Hi, our security and utility customers keep asking for something that patrols their fences and substations at night, so I'd like us to build a four-wheeled unmanned ground vehicle for outdoor inspection. Expect about 25 a year. Aim for £25,000 each to build, with no more than £5,000 of tooling in total.

It should do 1.4 m/s, climb a 20° slope and stay put there when someone hits a stop button or the power fails. We also need to push it by hand with flat batteries. All four wheels must stay on the ground with two diagonally opposite ones up on 150 mm kerbs, and it must straddle a stone 200 mm high and 400 mm wide. It carries 30 kg strapped on its deck. Run it at 48 V and budget 350 W on average for four hours. It recharges within 12 hours at our docking posts, which have a 200 W wireless pad centred 415 mm above the ground. It works in rain and frost, IP65.

It has to fit in our van: 1.4 m long, 1.2 m wide, 1.5 m high, and at most 140 kg empty. Two people should be able to lift the nose over a step, at 500 N a hand, and it should survive a 1,200 N knock at the front. The sensors are chosen: a 3D lidar (four M3 on a 52 mm circle), a stereo camera, a pan-and-tilt camera and two work lamps. The lidar needs a clear view all round from at least 1.1 m up, and the sensors will see 3 g jolts.

**Design reasoning**

## What the ground asks

I size at the limits: 140 kg empty plus 30 kg is 170 kg, or 1,670 N, and 417 N a wheel.

- Slope: 1,670 × sin 20° = 570 N. On 0.2 m tyres that is 28.5 Nm a wheel.
- Turning on the spot: a sliding tyre takes up to 0.8 × 417 × 0.2 = 67 Nm.
- Worst landing: all the weight on one wheel, 0.36 m from the middle of its side, gives 1,670 × 0.36 = 600 Nm.

## Four wheels on uneven ground

| Question | Option | Verdict |
|---|---|---|
| Suspension | Rigid chassis | At least one wheel hangs in the air on diagonal kerbs |
| | Four sprung arms | Need over 75 mm of static sag to keep the low wheels down; the sensors sway |
| | Two rocking side pods, averaged | Chosen: two pivots and a balancing bar, no springs |
| Steering | Steered wheels | More actuators, and swinging room inside 1.2 m |
| | Sides at different speeds | Chosen: costs the 67 Nm above |
| Wheel support | One leg | The wheel's centre overhangs by 81 mm |
| | Fork | Chosen: a bearing on each side of the wheel's centre |
| Lidar | Central mast | Stands where the load goes |
| | Arch | Chosen: its feet stand on the hull's side frames |

With a 720 mm wheelbase, diagonal 150 mm kerbs tilt the pods by asin(150/720) = 12° in opposite directions. The stops are at ±15°.

## Rockers and averaging bar

Each pod hangs on a hollow shaft in two 6010 bearings, centred 70 mm apart. A 120 mm lever turns 600 Nm into a 5 kN pull on a link. The links meet at a bar across the hull, so the pods swing oppositely and the hull takes their mean pitch. The bar's two 6 mm plates see about 95 MPa. The inner pivot bearing takes about 7.9 kN from link and wheel together, against a static rating of about 16 kN.

Polyurethane sleeves on steel pegs stop the swing. At a radius of 105 mm they take 600 / 0.105 = 5.7 kN.

## Wheel drives

| Per wheel | Needed | Available |
|---|---|---|
| Slope | 28.5 Nm, plus about 4 Nm rolling | 1.6 × 40 × 0.85 = 54 Nm rated |
| Spot turn | 67 Nm | 3.15 × 40 × 0.85 = 107 Nm peak |
| Parking on 20° | 28.5 Nm | 2 × 40 = 80 Nm brake |
| Speed | 1.4 m/s | 3,000 / 40 = 75 rpm, 1.57 m/s |

Motor and brake sit in a housing inside the wheel, with the reducer screwed to its end. The hub runs on a 61820 bearing on that housing and a 6005 in the inner leg, so the reducer carries only torque. Three 6 mm pins on a 44 mm circle pass it on: 107 / 3 / 0.022 = 1.6 kN each, or about 78 MPa in shear where their ends are relieved. Slots in both legs let the wheel drop out for service.

## Energy, stopping and frost

Two 48 V 20 Ah packs hold 1,920 Wh, one in each pod, which leaves the hull for electronics. Cold or full packs can't take braking energy, so a chopper feeds two 300 W resistors on the side frames.

A stop drops both contactors and the spring-applied brakes close. For pushing, a held key releases them from a small buffer battery.

## Sensors above, load below

Four upright 25 × 3 mm tubes carry the arch. With its 8 kg all taken at head height, 3 g is 235 N, or 59 N a post over 0.47 m: 28 Nm on a section modulus of 1,022 mm³, 27 MPa at the socket's mouth, and under 40 MPa at the cross screw's holes. The arch's feet clear the swinging pod roofs by 26 mm, enough to spare a finger.

Under the 2 mm deck lid are three 20 mm square tubes. If one takes the whole 300 N in the middle of a 384 mm span, it sees 45 MPa.

## Making 25 a year without moulds

The tooling limit rules out casting the frames and moulding the covers.

| Pieces | Material | Process | What it asks |
|---|---|---|---|
| Pod frames, side frames, bumper | 6061-T6 | Milled from plate | Rounded pocket corners; each pod frame serves either side |
| Housings, hubs, rim rings | 6061-T6 | Turned | Seats masked from the coating |
| Ties, bars, tubes | 6061-T6 | Sawn, most tapped in jigs | Stock sections |
| Skins, floors, covers | 5052-H32 | Laser, brake | 3 mm inside bends; 6 mm holes for M5 allow for scatter |
| Levers, averaging plates | 7075-T6 | Milled | Lever's hexagon is broached |
| Shafts, axles, stop pegs | 42CrMo4 | Turned; shaft and axle journals ground | Zinc plated |
| Bar and seal sleeves | Stainless 303 | Turned | Passivated |
| Sensor shells, arch elbows and shoulders, hoods | PA12 | Nylon powder printing | 3 mm shell walls, blind screw bosses |
| Pack guides | Acetal | Milled | Slide dry |
| Gaskets | EPDM sponge | Laser | 3 mm squeezed to 2 mm |

Tyres, motors, reducers, brakes, bearings, packs, controllers, computer and sensors are bought.

## Cables across moving joints

Pack, traction and signal cables pass through the hollow pivots, where they only twist by 15°. Motor cables run down a channel in each outer leg, under a cover. The arch's cables run through 21 mm tunnels with their upper plugs on.

## Order of assembly and service

1. Build the drives, then the wheels on them.
2. Close each pod's two frames on their ties, lift in the wheels, lay the pod's cables, and fit skin, pack and covers.
3. Build the hull round the electronics tray, and fit the pivot housings.
4. Slide in the pods; fit levers and nuts from inside, then the averaging bar from the rear.
5. Wire up, close the hull, and bolt on the finished arch.

## Check against the brief

The stresses below are in 6061-T6, which yields at about 240 MPa.

| Target | Verdict |
|---|---|
| 1.4 m/s; 20° climb and hold | Met: 1.57 m/s, but 1.2 m/s down steep slopes while the packs refuse charge; 54 Nm rated and 80 Nm braked |
| Pushed with flat packs | Release provided; the effort through 40:1 gears is to be tested |
| Diagonal 150 mm kerbs | Met: 12° of 15° |
| 200 × 400 mm stone | Met: 315 mm under the hull, about 265 mm under the charging cable's loop, 512 mm between the axle ends |
| 30 kg on deck | Met at the tubes: 45 MPa. Their glued ends, 16 mm short of the lid's screws, are to be tested |
| 48 V, 350 W, 4 h | Met in mild weather: 1,920 / 350 = 5.5 h with new packs. Frost takes some of that; to be tested |
| Recharge in 12 h | 9.6 h before losses, with the electronics off; to be tested. The computer's 40 W alone would make it 1,920 / 160 = 12 h, and radio, Ethernet switch and head take about 35 W more, so a switch must shut them all down at the dock. The coil is centred at 415 mm. Missed in hard frost: frozen packs take no charge, and nothing heats them. Each pack needs a heating mat, run from the dock before and during charging; its power has to be worked out, as warming and losses share the 12 − 9.6 = 2.4 h left |
| IP65, frost | Gaskets, lip seals and bedded seams; to be tested |
| Van | Met: 1.25 m long, 1.30 m with a pod at its stop; 1.05 m wide; 1.28 m high |
| 140 kg | Estimated at 110 kg; a sum by pieces comes nearer 126 kg. Met on both, to be weighed |
| 500 N a hand | Met at the grip bar: 68 MPa. The grips are centred 727 mm from the rear axle: with the empty weight midway between the axles and the load centred between the front lashing loops, that makes (140 × 360 + 30 × 485) × 9.81 / 727 / 2 = 438 N a hand. At 627 mm it would be 508 N. Loads mustn't sit further forward, where they'd crowd the lid's stop button. The bars lie 54 mm above the deck, so their ends pass 4 mm over the scanner's window; at 44 mm they'd hang 6 mm into it. Measured back from straight sideways, the lamp hoods end its view at 29°, and the stands' feet start at 33°. Nylon stands to be tested |
| 1,200 N knock | Met in the aluminium: 600 N × 140 mm on 576 mm³ is about 145 MPa beside the bumper's windows, and a side bracket sees about 70 MPa if it takes it all. The charging coil's nylon cover, which stands 30 mm ahead, is to be tested |
| Lidar at 1.1 m | Met: window from 1.23 m, nothing beside it; the mount takes its four M3 on a 52 mm circle |
| 3 g jolts | Met at the posts; nylon fittings to be tested |
| £25,000, £5,000 tooling | Not costed: pieces, labour and jigs have to be priced before release. Milling, laser and printing without moulds, shared frames and stock sections serve it |

Trade-offs I accept:

- Spot turns on dry paving exceed the rated torque, so they must be short.
- The fork's feet hang to about 125 mm beside the tyres.
- A full-load 20° descent returns about (570 − 80) × 1.57 × 0.85 = 650 W to the motors, against 600 W of resistors. With cold packs, long descents need testing. While the packs refuse charge, the control board holds steep descents to 1.2 m/s: 490 × 1.2 × 0.85 = 500 W. At 1.4 m/s it would be 583 W, too near the resistors' 600 W; larger ones would lift this limit.
- Taking out a pack means undoing 14 panel screws and four of its own.
- The hub's press fit uses up bearing clearance, so the 61820 must be the C4 grade.
- The top skin and pod floors are too large to tumble; their edges are brushed by hand.

Open points, which the model below doesn't have yet. They hold up its release:

- the packs' heating
- the switch that shuts down computer, radio, Ethernet switch and head for charging

design.py (build123d, millimetres) builds the pieces and their assembly, and ends with product, the parts list, where each made piece names the folder of its shop programs. Its other words: bodies: what moves as one, the first standing still; joins: how the copies of a body hold; joints: a tree, each at 0 in the pose drawn; stops: copies that meet at the end of a range; loops: pins that close a linkage; couples: gears, screws, belts and cables; rolls: how it runs on the floor; cables: drawn only; order: each copy with the way it comes from, and how far; show: about six seconds of the product at work; along: threaded on before the wire is fixed; carries: the load of its use; yearly: how many are made in a year; spec: the ratings, loads, sizes and flows of such a product; drives: what moves each axis; tools: tool points with their payload; unit: two parts of one bought reducer or screw. Part 1 of 5:

FILE: design.py
"""Four-wheeled rocker rover with a sensor arch. x: to its left, y: to its rear, z: up."""

import math
from collections import defaultdict
from functools import cache

from build123d import *


# ---------------------------------------------------------------- sizes

CLEAR = {3: 3.4, 4: 4.5, 5: 5.5, 6: 6.6, 8: 9, 10: 11}  # clearance holes
SKIN_HOLE = 6  # for M5 in folded sheet, with room for the bends' scatter
CLINCH_HOLE, BLIND_NUT = {4: 5.4, 5: 6.4}, (11.2, 7.1)  # for self-clinching nuts; the blind kind's height and thread
PITCH = {3: 0.5, 4: 0.7, 5: 0.8, 6: 1, 8: 1.25, 10: 1.5, 12: 1.75, 16: 2}
PILOT = {3.5: 2.7, 4.2: 3.2}  # for thread-forming screws in nylon
SKIN, BEND_R, PLATE = 2, 3, 3  # folded skins, their inside radius, flat covers
RIM, CORNER, EDGE = 10, 6, 2.5  # milled frames: rim, corner radius, chamfer
EDGE_BREAK = 0.3  # on the cut edges that a hand meets
SEAT = 14  # what a frame screw passes under its head
WALL = 3  # printed shells
FIT, PILOT_PLAY = 0.02, 0.1  # a seat or journal under or over size; a pilot's play in a routed hole
GASKET, GASKET_SET, GASKET_W = 3, 2, 6  # foam gaskets: as cut, as squeezed to their stops, and the width of their rebates
SQUEEZE = 0.8  # what a rubber plug is larger than its hole
PLUG_D, PLUG_GRIP = 12, 0.03  # the sealed push-pull plugs: their spigot, and what its seal grips by
GROMMET_D, LEAD_D, LAP = 10, 4, 26  # a grommet's hole and its lead; how far the belly's ends reach up behind the skin

# Hull. Outlines are (y, z) and run clockwise.
NOSE_Y, SEAM_Z, DECK_Z, BELLY_Z = -535, 428, 620, 315
TAIL_Y = 400
HULL = [(NOSE_Y, SEAM_Z), (NOSE_Y, 548), (-385, DECK_Z), (300, DECK_Z), (TAIL_Y, 560), (TAIL_Y, SEAM_Z), (285, BELLY_Z), (-265, BELLY_Z)]
HULL_HALF, SIDE_T, SIDE_WEB, COLUMN_T, COLUMN_HALF = 260, 20, 2.5, 12, 66
HULL_IN = HULL_HALF - SIDE_T
LAP_HALF = HULL_IN - 0.5
TOP_SCREWS = {0: [108], 1: [18, 50, 83, 116, 148], 2: [20, 142, 300, 560, 668], 3: [58], 4: [25, 105]}  # side: distances along it
BELLY_SCREWS = {5: [35, 130], 6: [40, 275, 510], 7: [30, 135, 245]}
SEAM_BAR, SEAM_BAR_Z, SEAM_SCREWS = 16, 440, [-205, -160, -55, 0, 55, 160, 205]
SEAM_BARS = [(NOSE_Y + 2 * SKIN + SEAM_BAR / 2, SEAM_BAR_Z), (TAIL_Y - 2 * SKIN - SEAM_BAR / 2, SEAM_BAR_Z)]
BULKHEAD_Y, BULKHEAD_T, BULKHEAD_SCREWS = (-190, 262), 8, (350, 470, 590)
CHEEK_T, CHEEK_REAR = 6, -205
CHEEK_WINDOW = [(-490, 458), (-490, 520), (-378, 575), (-235, 575), (-235, 380), (-268, 380)]
CHEEK_SCREWS, CHEEK_PAIR = {1: [105, 132], 2: [168], 7: [55, 109, 167, 221, 275]}, [(-435, 431), (-458, 434)]
CHEEK_PANEL_SCREWS = [(-475, 470), (-475, 505), (-395, 545), (-320, 560), (-250, 545), (-250, 470), (-255, 394), (-387, 436)]
CHEEK_OPENING = [(-455, 478), (-455, 495), (-375, 535), (-268, 540), (-268, 410), (-370, 448)]
LID_HALF, LID_Y, LID_LAP = 205, (-378, 290), 26
LID_ROWS, LID_SPACER = range(-365, 278, 107), 10
LID_SCREWS = [(x, y) for x in range(-192, 193, 96) for y in LID_ROWS if abs(x) == 192 or y in (LID_ROWS[0], LID_ROWS[-1])]
LID_Z = DECK_Z + GASKET_SET
RIB, RIB_WALL, RIB_HALF, RIB_ROWS = 20, 1.5, 176, (-160, 0, 140)  # square tubes under the lid
LOOP_ROWS, LOOP_SCREW, LOOP_FOOT = (-125, 229), 22, 2.5  # lashing loops on the side frames
STOP_AT, PUCK_AT = (-160, -268), (-140, -330)
PANEL_HOLE, STUD_HOLE, SWITCH_DEPTH = 22.4, 12.4, 40  # for 22 mm and M12 fittings
TAIL_Z, TAIL_FITTINGS = 495, {"Isolator": -130, "Release switch": -60, "Stop button": 0, "Reset button": 60, "Charge socket": 130}  # x
CHIN_GLAND = (-165, 163)  # x, distance along the chin
HANDLE_X, HANDLE_Y, HANDLE_Z, HANDLE_D, HANDLE_GAP, HANDLE_SCREWS = 226, -328, 54, 18, 78, (-15, 85)
HANDLE_STAND, HANDLE_END, HANDLE_SOCKET, HANDLE_SEAT, HANDLE_FOOT = 76, 62, 30, 25, 16.4
CLEAT_L, CLEAT_SCREW = 40, 13  # cleats under the deck take the handles' bolts
NOSE_BOX_HALF, NOSE_BOX_Z, NOSE_BOX_DEPTH = 167, (513, 600), 37
NOSE_BOX_REACH = 104  # its roof ends 2 thick on the hull's slope, and the sealant's bead runs it out
NOSE_CABLE_X, NOSE_CABLE_Z, NOSE_SLOT, FACE_OPENING = 9, 528, (36, 16), (146, 533, 580)
NOSE_BOX_SCREWS = [(x, 526) for x in (-120, -75, 75, 120)]
FACE_SCREWS = [(x, 591) for x in (-143, -72, 0, 72, 143)] + [(s * 158, z)
        for s in (-1, 1) for z in (525, 550, 575)] + [(x, 522) for x in (-76, 0, 76)]
EYE_Z, EYE_HALF, EYE_D, BEZEL_DEPTH, BEZEL_BOSS = 556, 44, 20, 25, (54, 30, 28)  # its boss: foot, top, height
LENS_CORD, LENS_GROOVE = 2.5, (23.9, 3.3)  # an O-ring round each lens
SCANNER_Y, SCANNER_SCREW = -512, 35
BUMPER_RIB = 6  # behind the plate, between the wings
BUMPER_Y, BUMPER_T, BUMPER_Z, BUMPER_SCREWS = -656, 6, (370, 462), (383, 416, 449)
WING_T, WING_FOOT, WING_FOOT_T, WING_TOP, WING_SCREW_X, WING_SCREWS, WING_EDGE = 10, 12, 6, 528, 245, (452, 492), 1.5
DRUM_Z, DRUM_D, DRUM_DEPTH, DRUM_FLANGE, DRUM_WALL, DRUM_SCREW_R, DRUM_SOCKET, DRUM_STEP = 415, 160, 30, 5, 4, 87, 14, 2.4

# Rocker pivot, along its axis from the hull's side, and the averaging linkage
PIVOT_Z, SWING = 450, 15
PIVOT_BEARING = (50, 80, 16)  # 6010
PIVOT_SEATS, PIVOT_END, PIVOT_BODY_D, PIVOT_FLANGE_D, PIVOT_FLANGE_T, PIVOT_CAP_T = (-84, -14), -93, 92, 124, 8, 6
PIVOT_WAIST = (87, -66, -16)  # across, from, to
PIVOT_SCREW_R, SHAFT_SCREW_R, SHAFT_BORES, SHAFT_COLLAR, SHAFT_SPIGOT, SHAFT_END = 54, 36, (38, 44), 58, 50, -136
SHAFT_FLANGE_D, SHAFT_FLANGE_T, SHAFT_RECESS, SEAL_W = 88, 8, 8, 8
PIVOT_SLEEVE = (57.4, 16)  # bore and width of the stainless track on the collar, under the seal's lips
HEX, HEX_AT, SHAFT_THREAD, LOCK_NUT = 46, (-117, -83), 45, (65, 13)  # six flats drive the lever; M45 x 1.5
HEX_PLAY = 0.14  # across the flats, off the shaft; the lock nut clamps the lever's hub
DOWEL_D, DOWEL_L, LEVER, LEVER_FACE, LEVER_T, LEVER_D, LEVER_FORK = 6, 16, 120, -122, 18, 68, (84, 102)
LEVER_HUB = PIVOT_SEATS[0] - LEVER_FACE
JOURNAL_D, JOURNAL = PIVOT_BEARING[0] - FIT, (HEX_AT[1] + 1, PIVOT_SEATS[1] + PIVOT_BEARING[2])
SPACER_L, SPACER_BORE, SPACER_COLLAR = PIVOT_SEATS[1] - PIVOT_SEATS[0] - PIVOT_BEARING[2], 74, (24, 30)
READER_SCREWS, SCALE_D, SCALE_W = [(-9, -40.5), (9, -40.5)], 76, 5
STOP_R, STOP_WAIST, STOP_T, STOP_SCREW = 105, 20, 22, 14
PEG_D, PEG_FLANGE, PEG_SINK, PEG_THREAD, BUFFER_D, BUFFER_L = 18, 4, 2, 17.5, 30, 18
CRADLE_ANGLE = 2 * math.degrees(math.asin((STOP_WAIST + BUFFER_D) / 4 / STOP_R))
BUFFER_ANGLE = SWING + CRADLE_ANGLE
BALL_W, BALL_D, ROD_END_L = 14, 19, 43
BAR_T, BAR_GAP, BAR_W, TIP_D = 6, 18, 64, 28  # the levers' ears are as thick and as far apart as the bar's plates
PIN_HALF, SLEEVE_BORE = BAR_GAP / 2 + BAR_T, 10.2
PIN_BUSH, BAR_BUSH = (10.05, 14, PIN_HALF - BALL_W / 2, 20, 2), (25, 30, 5, 36, 3)  # bore, seat, shank; the flange across and thick
LINK_X, LINK_Z, BAR_Y = HULL_HALF + LEVER_FACE + PIN_HALF, PIVOT_Z + LEVER, 200
BEAM_T, BEAM_Y, BEAM_SCREW, BEAM_DOWEL, BAR_FLOAT, PIN_HOLE = 12, (268, 315), 15, (8, 35), 0.3, PIN_BUSH[1] + FIT
BEAM_SHIM, BEAM_LEAD_IN = 1, 2  # the beam goes in with this play at each end; shims of 0.8, 1 or 1.2 then take it up
BEAM_HALF = HULL_IN - BEAM_SHIM

# Electronics tray: length, width, height and place of each unit
TRAY_Z, TRAY_HALF, TRAY_FLANGE, TRAY_SCREWS, TRAY_SCREW_Z, TRAY_HOLE = 345, 205, 32, (-170, 0, 170), 366, 4.8
UNITS = {"Computer": ((180, 100, 60), (0, 185)), "Inertial unit": ((44, 30, 22), (0, 85)), "Contactor box": ((190, 112, 95), (-108, -110)),
         "Safety relay": ((70, 80, 35), (160, -124)), "Converter 24 V": ((70, 100, 30), (-160, 186)), "Converter 12 V": ((70, 100, 30), (160, 186)),
         "Ethernet switch": ((70, 52, 28), (160, 80)), "Radio": ((70, 52, 28), (-160, 80)), "Buffer battery": ((76, 86, 28), (160, -15)),
         "Brake chopper": ((70, 56, 25), (-160, 0))}
TERMINALS = {  # sockets on each unit's top: x, y, and the cable's diameter
    "Computer": {"supply": (73, 15, 6), "network": (73, -20, 5), "bus": (28, -38, 4), "camera": (-28, -38, 4), "scanner": (-39, -38, 4)},
    "Inertial unit": {"data": (0, 0, 3)},
    "Contactor box": {"battery": (-74, -34, 12), "charge": (-38, -38, 7), "service": (74, -36, 6), "left": (74, -4, 10), "right": (22, -4, 10),
                      "safety coil": (48, -42, 4), "main coil": (82, 42, 4)},
    "Safety relay": {"supply": (-24, 8, 5), "coil": (-24, -30, 4), "lid": (0, -30, 5), "tail": (24, 20, 5), "left": (-14, 30, 4),
                     "right": (-26, 30, 4)},
    "Converter 24 V": {"feed": (28, -24, 6), "control": (0, -42, 6)},
    "Converter 12 V": {"feed": (-28, -22, 6), "computer": (-28, 14, 6), "switch": (28, -40, 4), "radio": (-20, -42, 4)},
    "Ethernet switch": {"supply": (28, 14, 4), "radio": (-26, 8, 5), "computer": (-12, 16, 5), "arch": (10, 14, 7)},
    "Radio": {"supply": (-24, 14, 4), "network": (26, 8, 5), "satellite": (0, 14, 4), "left": (26, -6, 4), "right": (26, -19, 4)},
    "Buffer battery": {"board": (-26, 34, 4), "switch": (26, 34, 4)},
    "Brake chopper": {"bus": (22, -18, 7), "left": (24, 18, 6), "right": (-26, 18, 6)},
}
EAR, EAR_T, SOCKET_H, CHOPPER_SOCKET = 12, 4, 4, (-30, 55)  # the chopper's socket is in the contactor box's back: x, height
RESISTOR, RESISTOR_AT, RESISTOR_LEAD = (80, 176, 10), (160, 470), -70  # a brake resistor on each side frame's web, and its socket's height
BOARDS = {"Power board": ((120, 80), (57, -120)), "Control board": ((140, 90), (0, 6))}
SOCKETS = {"Power board": {"supply": (-48, -14), "charge": (-48, 16), "24 V": (48, -14), "12 V": (48, 16), "sense": (0, 33)},
           "Control board": {"left pod": (61, 0), "right pod": (-61, 0), "left pivot": (61, -22), "right pivot": (-61, -22), "supply": (-40, 36),
                             "inertial": (0, 38), "computer": (28, 38), "sense": (-14, -38), "safety": (18, -38),
                             "contactor": (-34, -38), "buffer": (61, 24), "arch": (-61, 24)}}
BOARD_T, BOARD_EDGE, STANDOFF, STANDOFF_D = 1.6, 5, 12, 4.2
HEADER_H = {"supply": 12, "charge": 12, "24 V": 12, "12 V": 12, "left pod": 9, "right pod": 9, "arch": 9, "safety": 9,
            "buffer": 9}  # the signal headers are 7 high

# Pods. The left one mirrors the right
POD_Y, POD_TOP, POD_SEAM, POD_FLOOR, POD_CORNER = 215, 585, 395, 256, 6.5
POD = [(-POD_Y, POD_SEAM), (-POD_Y, 500), (-145, POD_TOP), (145, POD_TOP), (POD_Y, 500), (POD_Y, POD_SEAM), (135, POD_FLOOR), (-135, POD_FLOOR)]
POD_IN, INNER_T, FORK, OUTER_T, POD_LIP = 288, 20, 162, 30, 5
OUTER_X = POD_IN + INNER_T + FORK
POD_OUT = OUTER_X + OUTER_T
POD_WIDTH = POD_OUT - POD_LIP - POD_IN
POD_X = POD_IN + POD_WIDTH / 2
POD_SCREWS = {0: [35, 64, 93], 1: [18, 55, 92], 2: [30]}  # the front half
AXLE_Y, TYRE_R, LEG_SLOPE, LEG_HALF, LEG_END, LEG_FOOT = 360, 200, 36.5, 66, 402, 145
CHANNEL_HALF, CHANNEL_FLOOR, AXLE_FLOOR, LEG_SCREW_T, LEG_SCREWS = 27, 3, 8, 32, (75, 135, 195)
TIE_W, TIE_T, TIE_SCREW, TIE_HOLES = 25, 16, 7, (-65, 0, 65)
TIE_DOWEL, DOWEL_DEPTH = (4, 12), 8  # they keep the two bearings of each wheel in line
SEAM_TIE, FLOOR_TIE = (POD_Y - 2 * SKIN - TIE_T / 2, POD_SEAM + 15), (90, POD_FLOOR + SKIN + TIE_T / 2)
LEDGE, LEDGE_SCREWS, LEDGE_FIXINGS = 10, {5: [34, 77, 120], 6: [17]}, {5: [20, 135]}  # the floor's seat on each frame
FLOOR_SCREW, FLOOR_FIXING = 40, 60  # the same on the strips between the floor ties
PANEL = [(-165, 305), (-165, 480), (-125, 533), (125, 533), (165, 480), (165, 305)]
PANEL_SCREWS = [(y, 523) for y in (-114, -57, 0, 57, 114)] + [(y, 316)
        for y in (-142, -71, 0, 71, 142)] + [(s * 143, 494) for s in (-1, 1)] + [(s * 156, 468) for s in (-1, 1)]
HATCH, HATCH_Z, HATCH_T = (300, 112), 386, 12
HATCH_ROOM = (138, 27)  # half sizes of its hollow
HATCH_SCREWS = [(y, s * 41) for y in (-122, -50, 22, 134) for s in (-1, 1)]
STRIP_Z, STRIP_SCREW, STRIP_T = 480, 86, 8
DUCT_AT, DUCT_SCREW = (188, 388), 34
DUCT_HOLE, DUCT_D, DUCT_LANES = (175, 373), 20, (2.5, -6.5)
MOTOR_LEAD, HALL_LEAD, ENCODER_LEAD = 11, 4, 3  # three phases of 2.5 mm2 and eight cores of 0.25; those eight alone
CAP_SCREWS, END_SCREW_Z = [(-12, 43), (-12, -43)], 238
AXLE_ROOM, DROP_DEPTH, PLUG_ROOM = 72, 16, 28  # the pocket for the drive's screws, the slot under it, and its plug's way
TIP_AT, TIP_SCREW = -56, 23
SILL_Z, SILL_SCREWS = 288, (-125, -45, 45, 125)
PACK, PACK_CUT, PACK_Z, PACK_EAR = (256, 176, 155), 10, 332, 15  # a 6.8 litre case round 20 Ah pouch cells of 227 x 160
PACK_EAR_W, PACK_GRIP, PORT_PLAY = 19, (116, 70, 14), 4
PACK_SCREWS = [(s * (PACK[0] / 2 + 12), z) for s in (-1, 1) for z in (365, 435)]
PACK_PLUG, PLUG_Z, PLUG_SCREWS, DOCK, PLUG_LEAD_IN = (9, 20, 12), 385, [(-12, 0), (12, 0)], (16, 28), 1.5
GUIDE_W, GUIDE_REACH, GUIDE_SEAT, GUIDE_SCREWS, GUIDE_PLAY, GROOVE = 15, (-50, 110), 5, (-35, 35), 0.3, 8
GUIDE_H = PACK_Z + GROOVE - FLOOR_TIE[1] - TIE_T / 2
RAIL_AT, RAIL_SCREW, RAIL_SINK = (115, 577), 10, 3
RAIL_W, RAIL_REACH = 14, 70
CONTROLLER, CONTROLLER_AT, JUNCTION, JUNCTION_AT, INNER_WEB = (84, 56, 32), (130, 468), (56, 40, 40), (0, 540), 3
POD_LOOM, JUNCTION_OUT, CONTROLLER_FEED, LAMP_SOCKETS = 23, 11, 25, [(18, 8), (0, -8)]  # their sockets
CONTROLLER_OUT, PACK_LINK = (32, 18, 7), (21, 32, 7)  # phases, Hall sensors, encoder; the pack's data lead: y, x, over its dock
LAMP_Y, LAMP_Z, LAMP, LAMP_CUT, LAMP_ROUND, LAMP_T, LENS = -255, 591, (156, 118), 22, 16, 8, 76
LAMP_SCREWS = [(s * 63, e * 19) for s in (-1, 1) for e in (-1, 1)]
HOOD_SCREWS, HOOD_CABLE = [(-45, 70), (45, 70)], 70  # across, along the slope
ANTENNA_Y, ANTENNA_H, STUB_AT = 122, 430, (45, 90)

# Wheel drive, along the axle from the outer leg's inner face
MAIN_BEARING, MAIN_AT, HUB_AT, HUB_PRESS = (100, 125, 13), 38, 34, 0.06  # 61820 C4; its seat stays tight when the hub is 40 K warm
WEAR_SLEEVE, HUB_RING = (109.4, 16), (1.5, 129, 1.15)  # bore, width; the O-ring's cord and its recess
STUB_BEARING, SMALL_BEARING = (25, 47, 12), (12, 28, 8)  # 6005, 6001
CARRIER_D, CARRIER_FLANGE, CARRIER_SCREW_R, DROPOUT, STUB_FLOAT = 54, (74, 6), 32, 32, 1
STUB_SEALS, STUB_SEAL_W, SLEEVE_D, SLEEVE_L = (47, 42), 6, 30, 8
PILOT_D, PILOT_L, DRIVE_SCREW_R, DRIVE_ANGLES = 38, 4, 30, (-60, -36, 36, 60, 144, 168)
DRIVE_CABLE_R, DRIVE_PORT, PORT_STEP = 39, 24, (22, 12, 0.6)  # the hybrid socket's seat; the shoulder that the drill's point leaves for it
DRIVE_PLUG, DRIVE_SPIGOT, DRIVE_OUTLET = (26, 28), (20, 10), (18, 18, 32)  # across, high; the outlet: across, over the housing, long
DRIVE_D, DRIVE_FLOOR, DRIVE_L, SHIELD_T = 110, 14, 88, 6
DRIVE_WAIST, DRIVE_RECESS = (88, 59, 74), (102, DRIVE_FLOOR + 1, 32)  # across, from, to
SNAP_AT, SNAP_GROOVE, SNAP_T = MAIN_AT + MAIN_BEARING[2], 97.5, 2
SNAP_LAND = SNAP_AT + SNAP_T + 0.15
MAGNET, WAVE_H = (6, 3), 1
STATOR_D, STATOR_AT, STATOR_L, ROTOR_D, ROTOR_BORE = 80, 44, 32, 46, 20
BRAKE_D, BRAKE_L, BRAKE_SCREW_R, ENCODER_T, ENCODER_SCREW_R, REDUCER_FLANGE = 56, 20, 24, 6, 15, 6
REDUCER_AT, REDUCER_L, REDUCER_SCREW_R, OUTPUT_D, OUTPUT_SCREW_R, RATIO = DRIVE_L + SHIELD_T, 46, 45, 58, 22, 40
HUB_WALL, HUB_END, STUB_FLANGE, STUB_FLANGE_D = REDUCER_AT + REDUCER_L, 146, 5, 60
HUB_BORE, HUB_RECESS = 120, (128, 106, 128)  # under the far bead seat: across, from, to
STUB_RING = (54, 2, 1.5)  # an O-ring in a step of the stub's flange: bore, cord, the step's depth
STUB_BORE, HUB_WASHER = (14, 26), (6.7, 11, 1)
DIAMOND_LAND, DIAMOND_FLANK = 2, 30  # the hub dowels' relieved ends: the width of each land, and the flanks' angle
ROTOR_JOURNAL_D, ROTOR_JOURNALS, ROTOR_TIP = SMALL_BEARING[0] + FIT / 2, [(5, DRIVE_FLOOR), (DRIVE_L - 7, DRIVE_L + 2)], REDUCER_AT + 14
ROTOR_FLATS = [(6.5, DRIVE_FLOOR - 1, DRIVE_FLOOR + BRAKE_L + 4), (4, REDUCER_AT - 1, ROTOR_TIP + 1)]  # height, from, to
STUB_SHOULDER = FORK + INNER_T - STUB_FLOAT - STUB_BEARING[2] - SLEEVE_L - HUB_END
STUB_D, STUB_JOURNAL, STUB_THREAD = STUB_BEARING[0] - FIT, (STUB_SHOULDER, STUB_SHOULDER + STUB_BEARING[2] + 2 * SLEEVE_L - 0.3), (16, 25)
MOTOR_NM, MOTOR_PEAK_NM, MOTOR_RPM, EFFICIENCY = 1.6, 3.15, 3000, 0.85

# Wheel: a 6 inch rim
BEAD_D, RIM_D, RIM_W, RING_T, RING_SCREW_R, VALVE_R, KNOBS, KNOB_H = 152, 176, 94, 10, 70, 70, 18, 6
RIM_FLANGE, WELL_D, SEAT_W, SEAT_TAPER, HUMP, RIM_ROUND = 6, 127, 12.5, 5, (3, 1.4), 3

# Arch and head
ARCH_Y, POST_X, POST_HALF, TUBE_D, TUBE_WALL, SOCKET_D = 47, 322, 62, 25, 3, 25.3
OUTRIGGER_X, OUTRIGGER_H, OUTRIGGER_SCREW, OUTRIGGER_SEAT = 232, 48, 30, 11
OUTRIGGER_LIFT = 24  # it leaves a finger's 25 mm over the pod's roof at the ends of the swing
OUTRIGGER_PAD, POST_FLOOR = OUTRIGGER_LIFT + 10, OUTRIGGER_LIFT + 2
CONDUIT_D, ARCH_SOCKET_X, ARCH_PLUG, TUNNEL_D = 12, 220, (43, 30), 21  # the tunnels pass the conduit with its straight plug
ELBOW_Z, STRUT_RUN, LUG, ELBOW_DROP, LUG_REACH, TUBE_STOP, ELBOW_FACET = 1030, 108, 38, 64, 52, 14, 14
SHOULDER_X, SHOULDER_Z, SHOULDER_REACH, SHOULDER_SCREW = POST_X - STRUT_RUN, ELBOW_Z + STRUT_RUN, 62, (172, 55)
TUNNEL_MOUTH = (18, 14)  # a notch in the end of the shoulder's roof lets the plug tip up onto the head plate
POST_L = ELBOW_Z - TUBE_STOP - DECK_Z - POST_FLOOR
STRUT_L = round(STRUT_RUN * math.sqrt(2) - 2 * TUBE_STOP, 1)
CROSS_SCREW = 14  # from a tube's end
HEAD_Z, HEAD_PLATE_T = 1139, 5  # the top of the head plate
HEAD = [(-150, -107), (-150, 73), (-105, 121), (105, 121), (150, 73), (150, -107), (118, -145), (-118, -145)]
HEAD_SCREWS, CROWN_SCREWS = [(s * 135, y) for s in (-1, 1) for y in (-98, 64)], [(s * 100, e * 72) for s in (-1, 1) for e in (-1, 1)]
HEAD_DEPTH, DISH_RECESS, STEREO_DROP, GIMBAL_SCREW_R, TILT_DROP = 114, 3, 23, 35, 49
STEREO_SCREWS, STEREO_FLANGE = [(x, -20) for x in range(-90, 91, 45)] + [(x, z) for x in (-112, 112) for z in (0, 11)], 2
HEAD_RIB, RIB_REACH, GUSSET, GUSSET_Y = (14, 6), (-22, 9), (28, 36, 8), 40  # a rib at each front screw; two gussets under each shoulder
STEREO_SCREW, HEAD_LAND, HEAD_LEVEL, HEAD_PLUG, NOTCH = 40, 2, 9, (15, 45), (20, 17.5)  # the conduits enter through notches at this level
MOUNT_H, MOUNT_D, MOUNT_T, MOUNT_SCREW_R, LIDAR_SCREW_R = 64, 88, 5, 40, 26
MOUNT_CORD, MOUNT_GROOVE, MOUNT_WAIST = 3, (84, 55, 59), (79, 17, 49)  # an O-ring; across, from, to
SENSOR_HUB, SENSOR_HUB_X, HUB_PORT, HUB_SPIGOT = (36, 50, 18), 68, 11, 8
HEAD_CONVERTER, HEAD_CONVERTER_X, HEAD_CONVERTER_PORT = (30, 44, 14), -110, 12


# ---------------------------------------------------------------- helpers

UP, DOWN = (0, 0, 1), (0, 0, -1)
ON_BASE = (Align.CENTER, Align.CENTER, Align.MIN)
FLIP = Rot(180, 0, 0)


def heading(a, b):
    length = math.dist(a, b)
    return (b[0] - a[0]) / length, (b[1] - a[1]) / length


def inset(points, by, closed=True):
    """A clockwise outline moved inward, by one distance or by one for each side."""
    sides = list(zip(points, points[1:] + points[:1] if closed else points[1:]))
    lines = []
    for (a, b), d in zip(sides, by if isinstance(by, list) else [by] * len(sides)):
        u, v = heading(a, b)
        lines.append(((a[0] + v * d, a[1] - u * d), (b[0] + v * d, b[1] - u * d), (u, v)))
    corners = []
    for (p, _, (u, v)), (q, _, (s, t)) in zip(lines[-1:] + lines[:-1], lines) if closed else zip(lines, lines[1:]):
        k = ((q[0] - p[0]) * t - (q[1] - p[1]) * s) / (u * t - v * s)
        corners.append((p[0] + k * u, p[1] + k * v))
    return corners if closed else [lines[0][0], *corners, lines[-1][1]]


def between(points, low, high):
    """The part of a convex outline from low to high in its first coordinate."""
    for limit, way in ((low, 1), (high, -1)):
        kept = []
        for a, b in zip(points, points[1:] + points[:1]):
            if (a[0] - limit) * way >= 0:
                kept.append(a)
            if (a[0] - limit) * (b[0] - limit) < 0:
                kept.append((limit, a[1] + (b[1] - a[1]) * (limit - a[0]) / (b[0] - a[0])))
        points = kept
    return points


def lapped(points, top):
    """A floor's profile, its ends turned up to this height behind the skin above it."""
    ends = []
    for p, q in (points[:2], points[:-3:-1]):
        u, v = heading(p, q)
        ends.append((p[0] + math.copysign(SKIN, u), p[1] + SKIN * v / abs(u)))
    return [(ends[0][0], top), ends[0], *points[1:-1], ends[1], (ends[1][0], top)]


def round_laps(points):
    """Outlines round the ends of a lapped profile, from where its outer bends begin."""
    outlines = []
    for p, q in (points[1:3], points[-2:-4:-1]):
        u, v = heading(p, q)
        setback, reach = (BEND_R + SKIN) * math.tan(math.acos(-v) / 2), 2 * LAP
        corners = [(setback, -reach), (setback, reach), (-reach, reach), (-reach, -reach)]
        outlines.append([(p[0] + a * u - b * v, p[1] + a * v + b * u) for a, b in corners])
    return outlines


def stations(outline, table, inward=0):
    """Points along the sides of a clockwise outline, each with its outward normal."""
    found = []
    for side, distances in table.items():
        a = outline[side]
        u, v = heading(a, outline[(side + 1) % len(outline)])
        found += [((a[0] + u * d + v * inward, a[1] + v * d - u * inward), (-v, u)) for d in distances]
    return found


def flipped(points):
    return [(-x, y) for x, y in reversed(points)]


def both(points):
    return points + flipped(points)


def twice(*outlines):
    return [o for points in outlines for o in (points, flipped(points))]


def box(x0, x1, y0, y1):
    return [(x0, y0), (x0, y1), (x1, y1), (x1, y0)]


def octagon(width, height, cut):
    w, h = width / 2, height / 2
    return both([(w - cut, h), (w, h - cut), (w, cut - h), (w - cut, -h)])


def hexagon(across):
    return shape(ring(6, across / math.sqrt(3)))


def ring(count, radius, start=0):
    return [(radius * math.cos(a), radius * math.sin(a)) for a in (math.radians(start + k * 360 / count) for k in range(count))]


def moved(points, by):
    return [(x + by[0], y + by[1]) for x, y in points]


def leg(along, across):
    """A point of the rear leg: from the axle toward the pod, and upward across the leg."""
    c, s = math.cos(math.radians(LEG_SLOPE)), math.sin(math.radians(LEG_SLOPE))
    return AXLE_Y - along * c + across * s, TYRE_R + along * s + across * c


def leg_edge(across, y=None, z=None):
    """Where a line along the leg has this y or z."""
    (y0, z0), (y1, z1) = leg(0, across), leg(1, across)
    return leg((y - y0) / (y1 - y0) if z is None else (z - z0) / (z1 - z0), across)


def leg_strip(start, end, low, high):
    return [leg(start, low), leg(end, low), leg(end, high), leg(start, high)]


def site(point, normal):
    """Where a screw's head bears, or a hole begins; the normal points out of the work."""
    return Location(Plane(origin=point, z_dir=normal))


def on_top(points, z):
    return [Pos(x, y, z) for x, y in points]


def from_below(points, z):
    return [Pos(x, y, z) * FLIP for x, y in points]


def on_edge(found, z):
    """On a frame's edge, under the skin."""
    return [site((*p, z), (*n, 0)) * Pos(0, 0, -SKIN) for p, n in found]


def on_skin(found, xs):
    return [site((x, *p), (0, *n)) for p, n in found for x in xs]


def behind(sites, by):
    return [s * Pos(0, 0, -by) * FLIP for s in sites]


def shape(*outlines, r=0, less=()):
    """A sketch of straight-sided outlines, less some others, with round corners."""
    with BuildSketch() as sketch:
        for points in outlines:
            Polygon(*points, align=None)
        for points in less:
            Polygon(*points, align=None, mode=Mode.SUBTRACT)
        if r:
            fillet(sketch.vertices(), r)
    return sketch.sketch


def discs(d, points=((0, 0),), flat=0):
    with BuildSketch() as sketch:
        with Locations(*points):
            Circle(d / 2)
        if flat:
            Polygon(*box(-d, d, d / 2 - flat, d), align=None, mode=Mode.SUBTRACT)
    return sketch.sketch


def slot(length, width, at=(0, 0)):
    with BuildSketch() as sketch:
        with Locations(at):
            SlotOverall(length, width)
    return sketch.sketch


def section(*points):
    """Half the section of a round piece: (radius, z), or (radius, z, chamfer)."""
    corners = []
    for k, (r, z, *cut) in enumerate(points):
        ways = [heading((r, z), points[n % len(points)][:2]) for n in (k - 1, k + 1)]
        corners += [(r + cut[0] * u, z + cut[0] * v) for u, v in ways] if cut else [(r, z)]
    return Plane.XZ * shape(corners)


def recess(radius, across, start, end):
    """The corners of a groove in a section's wall of this radius."""
    return [(radius, start), (across / 2, start), (across / 2, end), (radius, end)]


def folded(points, thickness):
    """The section of a bent sheet whose outer face runs clockwise through the points."""
    inner = inset(points, thickness, closed=False)
    with BuildSketch(Plane.YZ) as sketch:
        with BuildLine():
            FilletPolyline(*points, radius=BEND_R + thickness)
            FilletPolyline(*inner, radius=BEND_R)
            Line(points[0], inner[0])
            Line(points[-1], inner[-1])
        make_face()
    return sketch.sketch


def brushed(blank):
    """A folded skin with its cut edges broken. It is too large to tumble: the flat is brushed by hand between laser and brake."""
    across = lambda edge: abs(edge.length - SKIN) < 0.001
    with BuildPart() as part:
        add(blank)
        cut = [face for face in part.faces().filter_by(GeomType.PLANE) if any(map(across, face.outer_wire().edges()))]
        chamfer([edge for face in cut for edge in face.edges() if not across(edge)], EDGE_BREAK)
    return part.part


def pad(sketch, start, end, plane=Plane.XY, mode=Mode.ADD):
    extrude(plane.offset(start) * sketch, end - start, mode=mode)


def pocket(sketch, start, end, plane=Plane.XY):
    pad(sketch, start, end, plane, Mode.SUBTRACT)


def blend(*levels, plane=Plane.XY, mode=Mode.ADD):
    """A faceted loft through (sketch, height) pairs."""
    loft([plane.offset(z) * sketch for sketch, z in levels], ruled=True, mode=mode)


def holes(diameter, depth, sites):
    with Locations(*sites):
        Cylinder(diameter / 2, depth, align=(Align.CENTER, Align.CENTER, Align.MAX), mode=Mode.SUBTRACT)


def tapped(size, depth, sites):
    holes(size, depth, sites)


def counterbored(size, depth, seat, sites, across=None):
    holes(CLEAR[size], depth, sites)
    holes(across or 2 * size - 0.5, depth - seat, sites)


def bosses(diameter, height, sites):
    with Locations(*sites):
        Cylinder(diameter / 2, height, align=ON_BASE)


# ---------------------------------------------------------------- patterns that several pieces share

HULL_FRAME = inset(HULL, SKIN)
TOP_SKIN, BELLY = HULL[:6], lapped(HULL[5:] + HULL[:1], SEAM_Z + LAP)
SKIN_X = (-HULL_HALF + SIDE_T / 2, HULL_HALF - SIDE_T / 2)
SEAM_SITES = [site((x, y, SEAM_BAR_Z), (0, e, 0)) for y, e in ((NOSE_Y, -1), (TAIL_Y, 1)) for x in SEAM_SCREWS]
TOP_SITES = on_skin(stations(HULL, TOP_SCREWS), SKIN_X) + SEAM_SITES
LOOP_SCREWS = [y + e * LOOP_SCREW for y in LOOP_ROWS for e in (-1, 1)]
BELLY_SITES = on_skin(stations(HULL, BELLY_SCREWS), SKIN_X)
CHIN_SITE = on_skin(stations(HULL, {7: [CHIN_GLAND[1]]}), [CHIN_GLAND[0]])[0]
TAIL_SITES = {name: site((x, TAIL_Y, TAIL_Z), (0, 1, 0)) for name, x in TAIL_FITTINGS.items()}
NOSE = Plane(origin=(0, NOSE_Y, 0), x_dir=(1, 0, 0), z_dir=(0, -1, 0))  # x across, y up, z forward
FRAME_SCREWS = [(y, z) for y in BULKHEAD_Y for z in BULKHEAD_SCREWS] + SEAM_BARS
BEAM_MIDDLE = sum(BEAM_Y) / 2
BEAM_SCREWS = [(BEAM_MIDDLE + e * BEAM_SCREW, LINK_Z) for e in (-1, 1)]
CLEATS = [(HANDLE_Y + y, DECK_Z - SKIN - TIE_T / 2) for y in HANDLE_SCREWS]
CLEAT_SCREWS = [(y + e * CLEAT_SCREW, z) for y, z in CLEATS for e in (-1, 1)]
CHEEK_POINTS = [p for p, _ in stations(HULL, CHEEK_SCREWS, 7.5)]
BUFFERS = [(s * STOP_R * math.sin(math.radians(BUFFER_ANGLE)), PIVOT_Z - STOP_R * math.cos(math.radians(BUFFER_ANGLE))) for s in (-1, 1)]
PIVOT_SCREWS, SHAFT_SCREWS, DOWEL = ring(6, PIVOT_SCREW_R), ring(6, SHAFT_SCREW_R), [(0, SHAFT_SCREW_R)]
STOP_SCREWS, BAR_PINS = [(0, e * STOP_SCREW) for e in (-1, 1)], [(x, 0) for x in (-LINK_X, 0, LINK_X)]
SHAFT_FLATS, DRUM_SCREWS = ring(6, (HEX - HEX_PLAY) / math.sqrt(3), 90), ring(12, DRUM_SCREW_R, 15)
TRAY_Y = (BULKHEAD_Y[0] + BULKHEAD_T / 2, BULKHEAD_Y[1] - BULKHEAD_T / 2)
TRAY = [(TRAY_Y[1], TRAY_Z + TRAY_FLANGE), (TRAY_Y[1], TRAY_Z), (TRAY_Y[0], TRAY_Z), (TRAY_Y[0], TRAY_Z + TRAY_FLANGE)]
TRAY_SITES = [site((x, y, TRAY_SCREW_Z), (0, e, 0)) for y, e in zip(TRAY_Y, (-1, 1)) for x in TRAY_SCREWS]

POD_SKIN, POD_BELLY = POD[:6], lapped(POD[5:] + POD[:1], SEAM_TIE[1] + TIE_W / 2)
POD_STATIONS = [((e * y, z), (e * u, v)) for (y, z), (u, v) in stations(POD, POD_SCREWS) for e in (1, -1)]
POD_SITES = on_skin(POD_STATIONS, (INNER_T / 2 - POD_WIDTH / 2, POD_WIDTH / 2 - INNER_T / 2))
TIE_X = POD_IN + INNER_T + FORK / 2
TIE_SITES = [site((x, e * POD_Y, SEAM_TIE[1]), (0, e, 0)) for x in TIE_HOLES for e in (-1, 1)]
LAP_SITES = [Pos(POD_X - TIE_X, 0, 0) * p * Pos(0, 0, -SKIN) for p in TIE_SITES]
TIE_ENDS = both([(SEAM_TIE[0], SEAM_TIE[1] + e * TIE_SCREW) for e in (-1, 1)] + [(FLOOR_TIE[0] + e * TIE_SCREW, FLOOR_TIE[1]) for e in (-1, 1)])
FLOOR_SITES = from_below([(x, e * FLOOR_TIE[0]) for x in TIE_HOLES for e in (-1, 1)], POD_FLOOR)
LEDGE_STATIONS = [((e * y, z), (e * u, v)) for (y, z), (u, v) in stations(POD, LEDGE_SCREWS) + [((FLOOR_SCREW, POD_FLOOR), (0, -1))] for e in (1, -1)]
LEDGE_SITES = on_skin(LEDGE_STATIONS, ((LEDGE - FORK) / 2, (FORK - LEDGE) / 2))
LEDGE_POINTS, FLOOR_STRIP_Z = [p for p, _ in stations(POD, LEDGE_FIXINGS, SKIN + LEDGE / 2)], POD_FLOOR + SKIN + LEDGE / 2
LEDGE_THREADS = both(LEDGE_POINTS + [(FLOOR_FIXING, FLOOR_STRIP_Z)])
RAIL_POINTS = both([(RAIL_AT[0] + e * RAIL_SCREW, RAIL_AT[1]) for e in (-1, 1)])
END_SITES = [site((e * LEG_END, END_SCREW_Z, OUTER_T / 2), (e, 0, 0)) for e in (-1, 1)]
HOOD_SITES = [on_skin(stations(POD, {1: [d]}), [x])[0] for x, d in HOOD_SCREWS]
HOOD_CABLE_SITE = on_skin(stations(POD, {1: [HOOD_CABLE]}), [0])[0]
LEG_POINTS = [leg(s, e * LEG_SCREW_T) for s in LEG_SCREWS for e in (-1, 1)]
CAP_POINTS = moved(CAP_SCREWS, (AXLE_Y, TYRE_R))
DUCT_POINTS = [(DUCT_AT[0], DUCT_AT[1] + e * DUCT_SCREW) for e in (-1, 0, 1)]
TIP_POINTS = [leg(TIP_AT, e * TIP_SCREW) for e in (-1, 1)]
CARRIER_SCREWS, AXLES = ring(4, CARRIER_SCREW_R, 45), both([(AXLE_Y, TYRE_R)])
DRIVE_SCREWS = [ring(1, DRIVE_SCREW_R, angle)[0] for angle in DRIVE_ANGLES]
DRIVE_THREADS = [ring(1, DRIVE_SCREW_R, angle)[0] for angle in sorted({e * a % 360 for a in DRIVE_ANGLES for e in (-1, 1)})]  # for either hand
BRAKE_SCREWS, ENCODER_SCREWS = ring(3, BRAKE_SCREW_R, 90), ring(2, ENCODER_SCREW_R, 90)
REDUCER_SCREWS, OUTPUT_SCREWS, RING_SCREWS = ring(6, REDUCER_SCREW_R), ring(6, OUTPUT_SCREW_R), ring(8, RING_SCREW_R, 22.5)
DOWEL_ANGLES = (30, 150, 270)
OUTPUT_DOWELS = [ring(1, OUTPUT_SCREW_R, angle)[0] for angle in DOWEL_ANGLES]  # they carry the wheel's torque, 1.6 kN each at its peak
MOUNT_SCREWS, LIDAR_SCREWS, GIMBAL_SCREWS = ring(4, MOUNT_SCREW_R, 45), ring(4, LIDAR_SCREW_R, 45), ring(4, GIMBAL_SCREW_R)


def ears(size):
    return [(0, e * (size[1] + EAR) / 2) for e in (-1, 1)]


def side_ears(size):
    return [(e * (size[0] + EAR) / 2, 0) for e in (-1, 1)]


def pack_outline(by=0):
    w, top = PACK[0] / 2, PACK_Z + PACK[1]
    return inset(both([(w - PACK_CUT, top), (w, top - PACK_CUT), (w, PACK_Z)]), -by)


def pack_port(by=0):
    """The pack's way through the outer frame, with the room for its ears."""
    half = PACK[0] / 2 + PACK_EAR_W + 3 + by
    return pack_outline(PORT_PLAY + by), box(-half, half, 340 - by, 450 + by)


def hatch_room(by=0):
    w, h = HATCH_ROOM
    return shape(box(-w - by, w + by, -h - by, h + by), r=6.5 + by)


def face_opening(by=0):
    half, low, high = FACE_OPENING
    return shape(box(-half - by, half + by, low - by, high + by), r=4 + by)


def head_band(start, end):
    return shape(inset(HEAD, start), less=[inset(HEAD, end)])


def head_ribs():
    (wide, proud), side, y = HEAD_RIB, HEAD[4][0], HEAD_SCREWS[0][1]
    return shape(*twice([(side - 2, y - wide / 2), (side - 2, y + wide / 2), (side + 1, y + wide / 2), (side + proud, y + wide / 4),
                         (side + proud, y - wide / 4), (side + 1, y - wide / 2)]))


def dropout(play=0, past=0):
    """The drive's way down out of the outer leg, from the axle; it widens toward the foot."""
    half = PILOT_D / 2 - play
    return both([(half, 0), (half + 1, LEG_FOOT - TYRE_R - past)])


def board_holes(size):
    return [(s * (size[0] / 2 - BOARD_EDGE), e * (size[1] / 2 - BOARD_EDGE)) for s in (-1, 1) for e in (-1, 1)]


POD_STUDS = both(moved(side_ears(CONTROLLER), CONTROLLER_AT)) + moved(side_ears(JUNCTION), JUNCTION_AT)
RESISTOR_STUDS = moved(ears(RESISTOR), RESISTOR_AT)
TRAY_NUTS = [p for size, at in UNITS.values() for p in moved(ears(size), at)]
PANEL_NUTS = moved(HATCH_SCREWS, (0, HATCH_Z)) + both([(STRIP_SCREW, STRIP_Z)])
SILL_POINTS = [(y, SILL_Z) for y in SILL_SCREWS]


def pod_outline(top, foot):
    """A pod's side with both legs, from the outline of its upper part and the rear leg's foot."""
    return both([top[3], top[4], leg_edge(LEG_HALF, y=top[4][0]), *foot, leg_edge(-LEG_HALF, z=POD_FLOOR)])


# ---------------------------------------------------------------- hull

def make_side_frame_left():
    room = inset(HULL_FRAME, [RIM + 7, RIM, RIM, RIM, RIM + 7, RIM, RIM, RIM])
    front, rear = BULKHEAD_Y
    bays = [between(room, *span) for span in ((NOSE_Y, front - 7), (front + 7, -COLUMN_HALF - 6), (COLUMN_HALF + 6, rear - 7), (rear + 7, TAIL_Y))]
    (first, z), (last, _) = CLEATS
    pads = [[(first - 42, DECK_Z), (last + 42, DECK_Z), (last + 24, z - TIE_T / 2), (first - 24, z - TIE_T / 2)],
            box(rear, BEAM_Y[1] + 3, LINK_Z - 12, DECK_Z)]
    low, high = BELLY_Z + SKIN + RIM, DECK_Z - SKIN - RIM
    with BuildPart() as part:
        pad(shape(HULL_FRAME, r=CORNER), 0, SIDE_T)
        pocket(shape(*bays, box(-COLUMN_HALF, COLUMN_HALF, 524, high), r=6.5, less=pads), 0, SIDE_T - SIDE_WEB)
        pocket(shape(box(rear + 7, BEAM_Y[1] - 8, LINK_Z + 14, high - 5), r=6.5), 0, SIDE_T - SIDE_WEB)
        pocket(shape(box(-COLUMN_HALF, COLUMN_HALF, low, 518), r=8.5), 0, SIDE_T - COLUMN_T)
        pocket(shape(CHEEK_OPENING, r=8.5), 0, SIDE_T)
        holes(PIVOT_BODY_D, SIDE_T, on_top([(0, PIVOT_Z)], SIDE_T))
        tapped(6, COLUMN_T, on_top(moved(PIVOT_SCREWS, (0, PIVOT_Z)), SIDE_T))
        counterbored(10, COLUMN_T, COLUMN_T - PEG_SINK, on_top(BUFFERS, SIDE_T), BUFFER_D)
        counterbored(5, SIDE_T, SEAT, on_top(FRAME_SCREWS + BEAM_SCREWS + CLEAT_SCREWS, SIDE_T))
        holes(BEAM_DOWEL[0] - FIT, SIDE_T, on_top([(BEAM_MIDDLE, LINK_Z)], SIDE_T))
        tapped(4, 10, on_top(CHEEK_POINTS, SIDE_T))
        holes(CLINCH_HOLE[4], SIDE_WEB, on_top(CHEEK_PANEL_SCREWS + CHEEK_PAIR, SIDE_T))
        holes(4, SIDE_WEB, on_top(RESISTOR_STUDS, SIDE_T))  # clinch studs
        tapped(5, RIM + 5, on_edge(stations(HULL, TOP_SCREWS | BELLY_SCREWS), SIDE_T / 2))
        tapped(5, RIM + 5, [site((NOSE_Y + SKIN, z, WING_SCREW_X - HULL_IN), (-1, 0, 0)) for z in WING_SCREWS])
        tapped(6, RIM + 5, [site((ARCH_Y + e * OUTRIGGER_SCREW, DECK_Z - SKIN, SIDE_T / 2), (0, 1, 0)) for e in (-1, 1)])
        tapped(5, RIM + 5, [site((y, DECK_Z - SKIN, SIDE_T / 2), (0, 1, 0)) for y in LOOP_SCREWS])
    return part.part


def make_side_frame_right():
    return mirror(make_side_frame_left(), Plane.XY)

def make_bulkhead():
    low, high = BELLY_Z + SKIN + 0.5, DECK_Z - SKIN - 0.5
    half = HULL_IN - 18
    with BuildPart() as part:
        pad(shape(box(-HULL_IN, HULL_IN, low, high), r=2), 0, BULKHEAD_T)
        pocket(shape(box(-half, half, TRAY_Z + TRAY_FLANGE, high - 13), r=20), 0, BULKHEAD_T)
        pocket(shape(*twice(box(10, half, low + 12, TRAY_SCREW_Z - 11)), r=10), 0, BULKHEAD_T)
        holes(TRAY_HOLE, BULKHEAD_T, on_top([(x, TRAY_SCREW_Z) for x in TRAY_SCREWS], BULKHEAD_T))
        tapped(5, 13, [site((s * HULL_IN, z, BULKHEAD_T / 2), (s, 0, 0)) for s in (-1, 1) for z in BULKHEAD_SCREWS])
    return part.part


def make_seam_bar():
    with BuildPart() as part:
        Box(2 * HULL_IN, SEAM_BAR, SEAM_BAR)
        tapped(5, 10, [site((x, SEAM_BAR / 2, 0), (0, 1, 0)) for x in SEAM_SCREWS])
        tapped(5, 13, [site((s * HULL_IN, 0, 0), (s, 0, 0)) for s in (-1, 1)])
    return part.part


def lid_outline(by=0):
    return shape(box(by - LID_HALF, LID_HALF - by, LID_Y[0] + by, LID_Y[1] - by), r=14)


def top_skin_blank():
    deck = lambda points: on_top(both(points), DECK_Z)
    nose = lambda points: [NOSE.location * s for s in on_top(points, 0)]
    with BuildPart() as part:
        extrude(folded(TOP_SKIN, SKIN), HULL_HALF, both=True)
        pocket(lid_outline(LID_LAP), DECK_Z - SKIN, DECK_Z)
        holes(SKIN_HOLE, SKIN, TOP_SITES + nose(both([(WING_SCREW_X, z) for z in WING_SCREWS])) + deck([(SKIN_X[1], y) for y in LOOP_SCREWS]))
        holes(CLINCH_HOLE[5], SKIN, on_top(LID_SCREWS, DECK_Z))
        holes(CLEAR[6], SKIN, deck([(SKIN_X[1], ARCH_Y + e * OUTRIGGER_SCREW) for e in (-1, 1)] + [(HANDLE_X, y) for y, _ in CLEATS]))
        holes(16.4, SKIN, deck([(ARCH_SOCKET_X, ARCH_Y)]))
        pocket(slot(*[size + 4 for size in NOSE_SLOT], (0, NOSE_CABLE_Z)), -SKIN, 0, NOSE)
        holes(CLEAR[4], SKIN, nose(NOSE_BOX_SCREWS))
        holes(PANEL_HOLE, SKIN, list(TAIL_SITES.values()))
    return part.part


def make_top_skin():
    return brushed(top_skin_blank())


def make_belly():
    with BuildPart() as part:
        extrude(folded(BELLY, SKIN), HULL_HALF, both=True)
        for s in (-1, 1):  # the laps go between the side frames
            pocket(shape(*round_laps(BELLY)), s * LAP_HALF, s * HULL_HALF, Plane.YZ)
        holes(SKIN_HOLE, SKIN, BELLY_SITES + [p * Pos(0, 0, -SKIN) for p in SEAM_SITES])
        holes(STUD_HOLE, SKIN, [CHIN_SITE])
    return part.part


def make_deck_lid():
    with BuildPart() as part:
        pad(lid_outline(), 0, SKIN)
        holes(CLEAR[5], SKIN, on_top(LID_SCREWS, SKIN))
        holes(PANEL_HOLE, SKIN, on_top([STOP_AT], SKIN))
        holes(STUD_HOLE, SKIN, on_top([PUCK_AT], SKIN))
    return part.part


def make_lid_rib():
    with BuildPart() as part:
        Box(2 * RIB_HALF, RIB, RIB)
        Box(2 * RIB_HALF, RIB - 2 * RIB_WALL, RIB - 2 * RIB_WALL, mode=Mode.SUBTRACT)
    return part.part


def make_lid_gasket():
    with BuildPart() as part:
        pad(lid_outline(), 0, GASKET)
        pocket(lid_outline(LID_LAP), 0, GASKET)
        holes(LID_SPACER, GASKET, on_top(LID_SCREWS, GASKET))
    return part.part


def make_cheek_frame_left():
    with BuildPart() as part:
        pad(shape(between(HULL, NOSE_Y, CHEEK_REAR), r=CORNER), 0, CHEEK_T)
        pocket(shape(CHEEK_WINDOW, r=16), 0, CHEEK_T)
        chamfer(part.faces().sort_by(Axis.Z)[-1].edges(), EDGE)
        holes(CLEAR[4], CHEEK_T, on_top(CHEEK_POINTS + CHEEK_PAIR, CHEEK_T))
    return part.part


def make_cheek_frame_right():
    return mirror(make_cheek_frame_left(), Plane.XY)


def make_cheek_panel():
    with BuildPart() as part:
        pad(shape(inset(CHEEK_WINDOW, 1), r=15), 0, SKIN)
        holes(CLEAR[4], SKIN, on_top(CHEEK_PANEL_SCREWS, SKIN))
    return part.part


def make_bumper_wing_left():
    outline = [(BUMPER_Y, BUMPER_Z[0]), (BUMPER_Y, BUMPER_Z[1]), (NOSE_Y, WING_TOP), (NOSE_Y, SEAM_Z)]
    with BuildPart() as part:
        pad(shape(outline, r=2), 0, WING_T)
        pad(shape(box(NOSE_Y - WING_FOOT_T, NOSE_Y, SEAM_Z + 10, WING_TOP - 20)), -WING_FOOT, 0)
        pocket(shape(inset(outline, [17, 12, 10, 12]), r=5.5), 0, WING_T)
        chamfer(part.faces().sort_by(Axis.Z)[-1].edges(), WING_EDGE)
        holes(CLEAR[5], WING_FOOT_T, [site((NOSE_Y, z, WING_SCREW_X - HULL_HALF + WING_T), (1, 0, 0)) for z in WING_SCREWS])
        tapped(5, 12, [site((BUMPER_Y, z, WING_T / 2), (-1, 0, 0)) for z in BUMPER_SCREWS])
    return part.part


def make_bumper_wing_right():
    return mirror(make_bumper_wing_left(), Plane.XY)


def make_bumper():
    low, high = (z - DRUM_Z for z in BUMPER_Z)
    window = box(115, 234, low + 12, high - 12)
    with BuildSketch() as outline:
        add(shape(box(-HULL_HALF - 2, HULL_HALF + 2, low, high), r=3))
        Circle(DRUM_SCREW_R + 9)
        fillet([v for v in outline.vertices() if 0 < abs(v.X) < DRUM_SCREW_R + 8], 6.5)
    with BuildPart() as part:
        pad(outline.sketch, -BUMPER_RIB, BUMPER_T)
        pocket(shape(*twice(box(HULL_HALF - WING_T - 0.5, HULL_HALF + 3, low, high))), -BUMPER_RIB, 0)
        pocket(discs(DRUM_D), -BUMPER_RIB, BUMPER_T - PLATE)
        pocket(shape(*twice(window), r=10), -BUMPER_RIB, BUMPER_T)
        holes(CLEAR[5], BUMPER_T, on_top(both([(HULL_HALF - WING_T / 2, z - DRUM_Z) for z in BUMPER_SCREWS]), BUMPER_T))
        tapped(4, 7, on_top(DRUM_SCREWS, BUMPER_T))
    return part.part


def make_drum():
    r, flange = DRUM_D / 2, DRUM_SCREW_R + 7
    inner, floor = r - DRUM_WALL, DRUM_DEPTH - DRUM_WALL
    with BuildPart() as part:
        revolve(section((0, DRUM_DEPTH), (r, DRUM_DEPTH), (r, DRUM_FLANGE + DRUM_STEP), (r + DRUM_STEP, DRUM_FLANGE + DRUM_STEP, 0.8),
                        (r + DRUM_STEP, DRUM_FLANGE), (flange, DRUM_FLANGE, 1), (flange, 0), (inner, 0, 0.5), (inner, floor), (0, floor)), Axis.Z)
        fillet(part.faces().sort_by(Axis.Z)[-1].edges(), 5)
        holes(CLEAR[4], DRUM_FLANGE, on_top(DRUM_SCREWS, DRUM_FLANGE))
        pad(shape(box(-12, 12, 2 - r, 6 - r)), 0, floor)  # seat of the socket's nut
        holes(8.3, 6, [site((0, -r, DRUM_SOCKET), (0, -1, 0))])
    return part.part


def nose_outline(low, by=0):
    w, top = NOSE_BOX_HALF, NOSE_BOX_Z[1]
    return shape(inset(both([(w - 18, top), (w, top - 18), (w, low + 4), (w - 4, low)]), by))


def make_nose_box():
    """In the frame of the hull's nose: x across, y up, z forward."""
    low, top, depth = NOSE_BOX_Z[0] - 8, NOSE_BOX_Z[1], NOSE_BOX_DEPTH
    across = Plane(origin=(0, 0, 0), x_dir=(0, 0, -1), z_dir=(1, 0, 0))
    hull = lambda by: shape(moved(inset(HULL, -by), (-NOSE_Y, 0)))
    with BuildPart() as room:
        pad(nose_outline(NOSE_BOX_Z[0], WALL), -NOSE_BOX_REACH, depth - 11)
        pocket(hull(WALL), -200, 200, across)
    with BuildPart() as part:
        pad(nose_outline(low), -NOSE_BOX_REACH, depth)
        pocket(hull(0), -200, 200, across)
        pocket(shape([(-depth, low), (-depth, NOSE_BOX_Z[0]), (-10, low)]), -200, 200, across)
        add(room.part, mode=Mode.SUBTRACT)
        bosses(9, 17, from_below(FACE_SCREWS, depth))  # they keep the screws' holes blind
        pocket(face_opening(), depth - 11, depth)
        pocket(face_opening(GASKET_W), depth - GASKET_SET, depth)
        bosses(12, 16, on_top(NOSE_BOX_SCREWS, 0))
        roof = [site((s * SCANNER_SCREW, top, NOSE_Y - SCANNER_Y), (0, 1, 0)) for s in (-1, 1)]
        bosses(10, 17, behind(roof, 0))
        holes(PILOT[3.5], 15, roof + on_top(FACE_SCREWS, depth))
        holes(PILOT[4.2], 16, from_below(NOSE_BOX_SCREWS, 0))
        pocket(slot(*NOSE_SLOT, (0, NOSE_CABLE_Z)), 0, WALL)  # the sensors' leads pass with their plugs
        holes(16, WALL, [site((0, top, NOSE_Y - SCANNER_Y), (0, 1, 0))])
    return part.part


def make_face_plate():
    with BuildPart() as part:
        pad(nose_outline(NOSE_BOX_Z[0]), 0, PLATE)
        holes(3.9, PLATE, on_top(FACE_SCREWS + both([(EYE_HALF / 2, EYE_Z)]), PLATE))
        holes(EYE_D + 1, PLATE, on_top(both([(EYE_HALF, EYE_Z)]), PLATE))
    return part.part


def make_face_gasket():
    with BuildPart() as part:
        pad(face_opening(GASKET_W - 0.5), 0, GASKET)
        pocket(face_opening(0.5), 0, GASKET)
    return part.part


def make_camera_bezel():
    foot, top, high = BEZEL_BOSS
    with BuildPart() as part:
        blend((slot(140, 48), 0), (slot(128, 38), BEZEL_DEPTH))
        pocket(slot(118, 29), BEZEL_DEPTH - 2, BEZEL_DEPTH)
        revolve(section((0, 0), (foot / 2, 0), (top / 2 + 3, high - 8), (top / 2, high, 3), (0, high)), Axis.Z)
        holes(EYE_D + 1, BEZEL_DEPTH, on_top(both([(EYE_HALF, 0)]), BEZEL_DEPTH))
        holes(*LENS_GROOVE, from_below(both([(EYE_HALF, 0)]), 0))
        holes(14, 4, on_top([(0, 0)], high))
        holes(PILOT[3.5], 12, from_below(both([(EYE_HALF / 2, 0)]), 0))
    return part.part


def make_handle_stand():
    """The handle's bar leaves it toward -y."""
    grip = Plane(origin=(0, 0, HANDLE_Z), x_dir=(1, 0, 0), z_dir=(0, -1, 0))
    with BuildPart() as part:
        pad(shape(octagon(30, 32, 6)), -HANDLE_STAND, 0, grip)
        pad(shape(box(-13, 13, HANDLE_SCREWS[0] - 13, HANDLE_SCREWS[1] + 13), r=4), 0, HANDLE_Z - 14)
        holes(HANDLE_D + 0.3, HANDLE_SOCKET, [grip.location])
        counterbored(6, HANDLE_STAND - HANDLE_SOCKET, HANDLE_SEAT, behind([grip.location], HANDLE_STAND), 13)
        holes(8, 1.5, [site((s * 15, y, HANDLE_Z), (s, 0, 0)) for s in (-1, 1) for y in (19, 49)])
        counterbored(6, HANDLE_Z - 14, HANDLE_FOOT, on_top([(0, y) for y in HANDLE_SCREWS], HANDLE_Z - 14), 13)
    return part.part


def make_handle_cleat():
    """Its +y side lies on the side frame."""
    with BuildPart() as part:
        Box(CLEAT_L, TIE_W, TIE_T)
        tapped(6, TIE_T, on_top([(0, HANDLE_X - HULL_IN + TIE_W / 2)], TIE_T / 2))
        tapped(5, 13, [site((e * CLEAT_SCREW, TIE_W / 2, 0), (0, 1, 0)) for e in (-1, 1)])
    return part.part
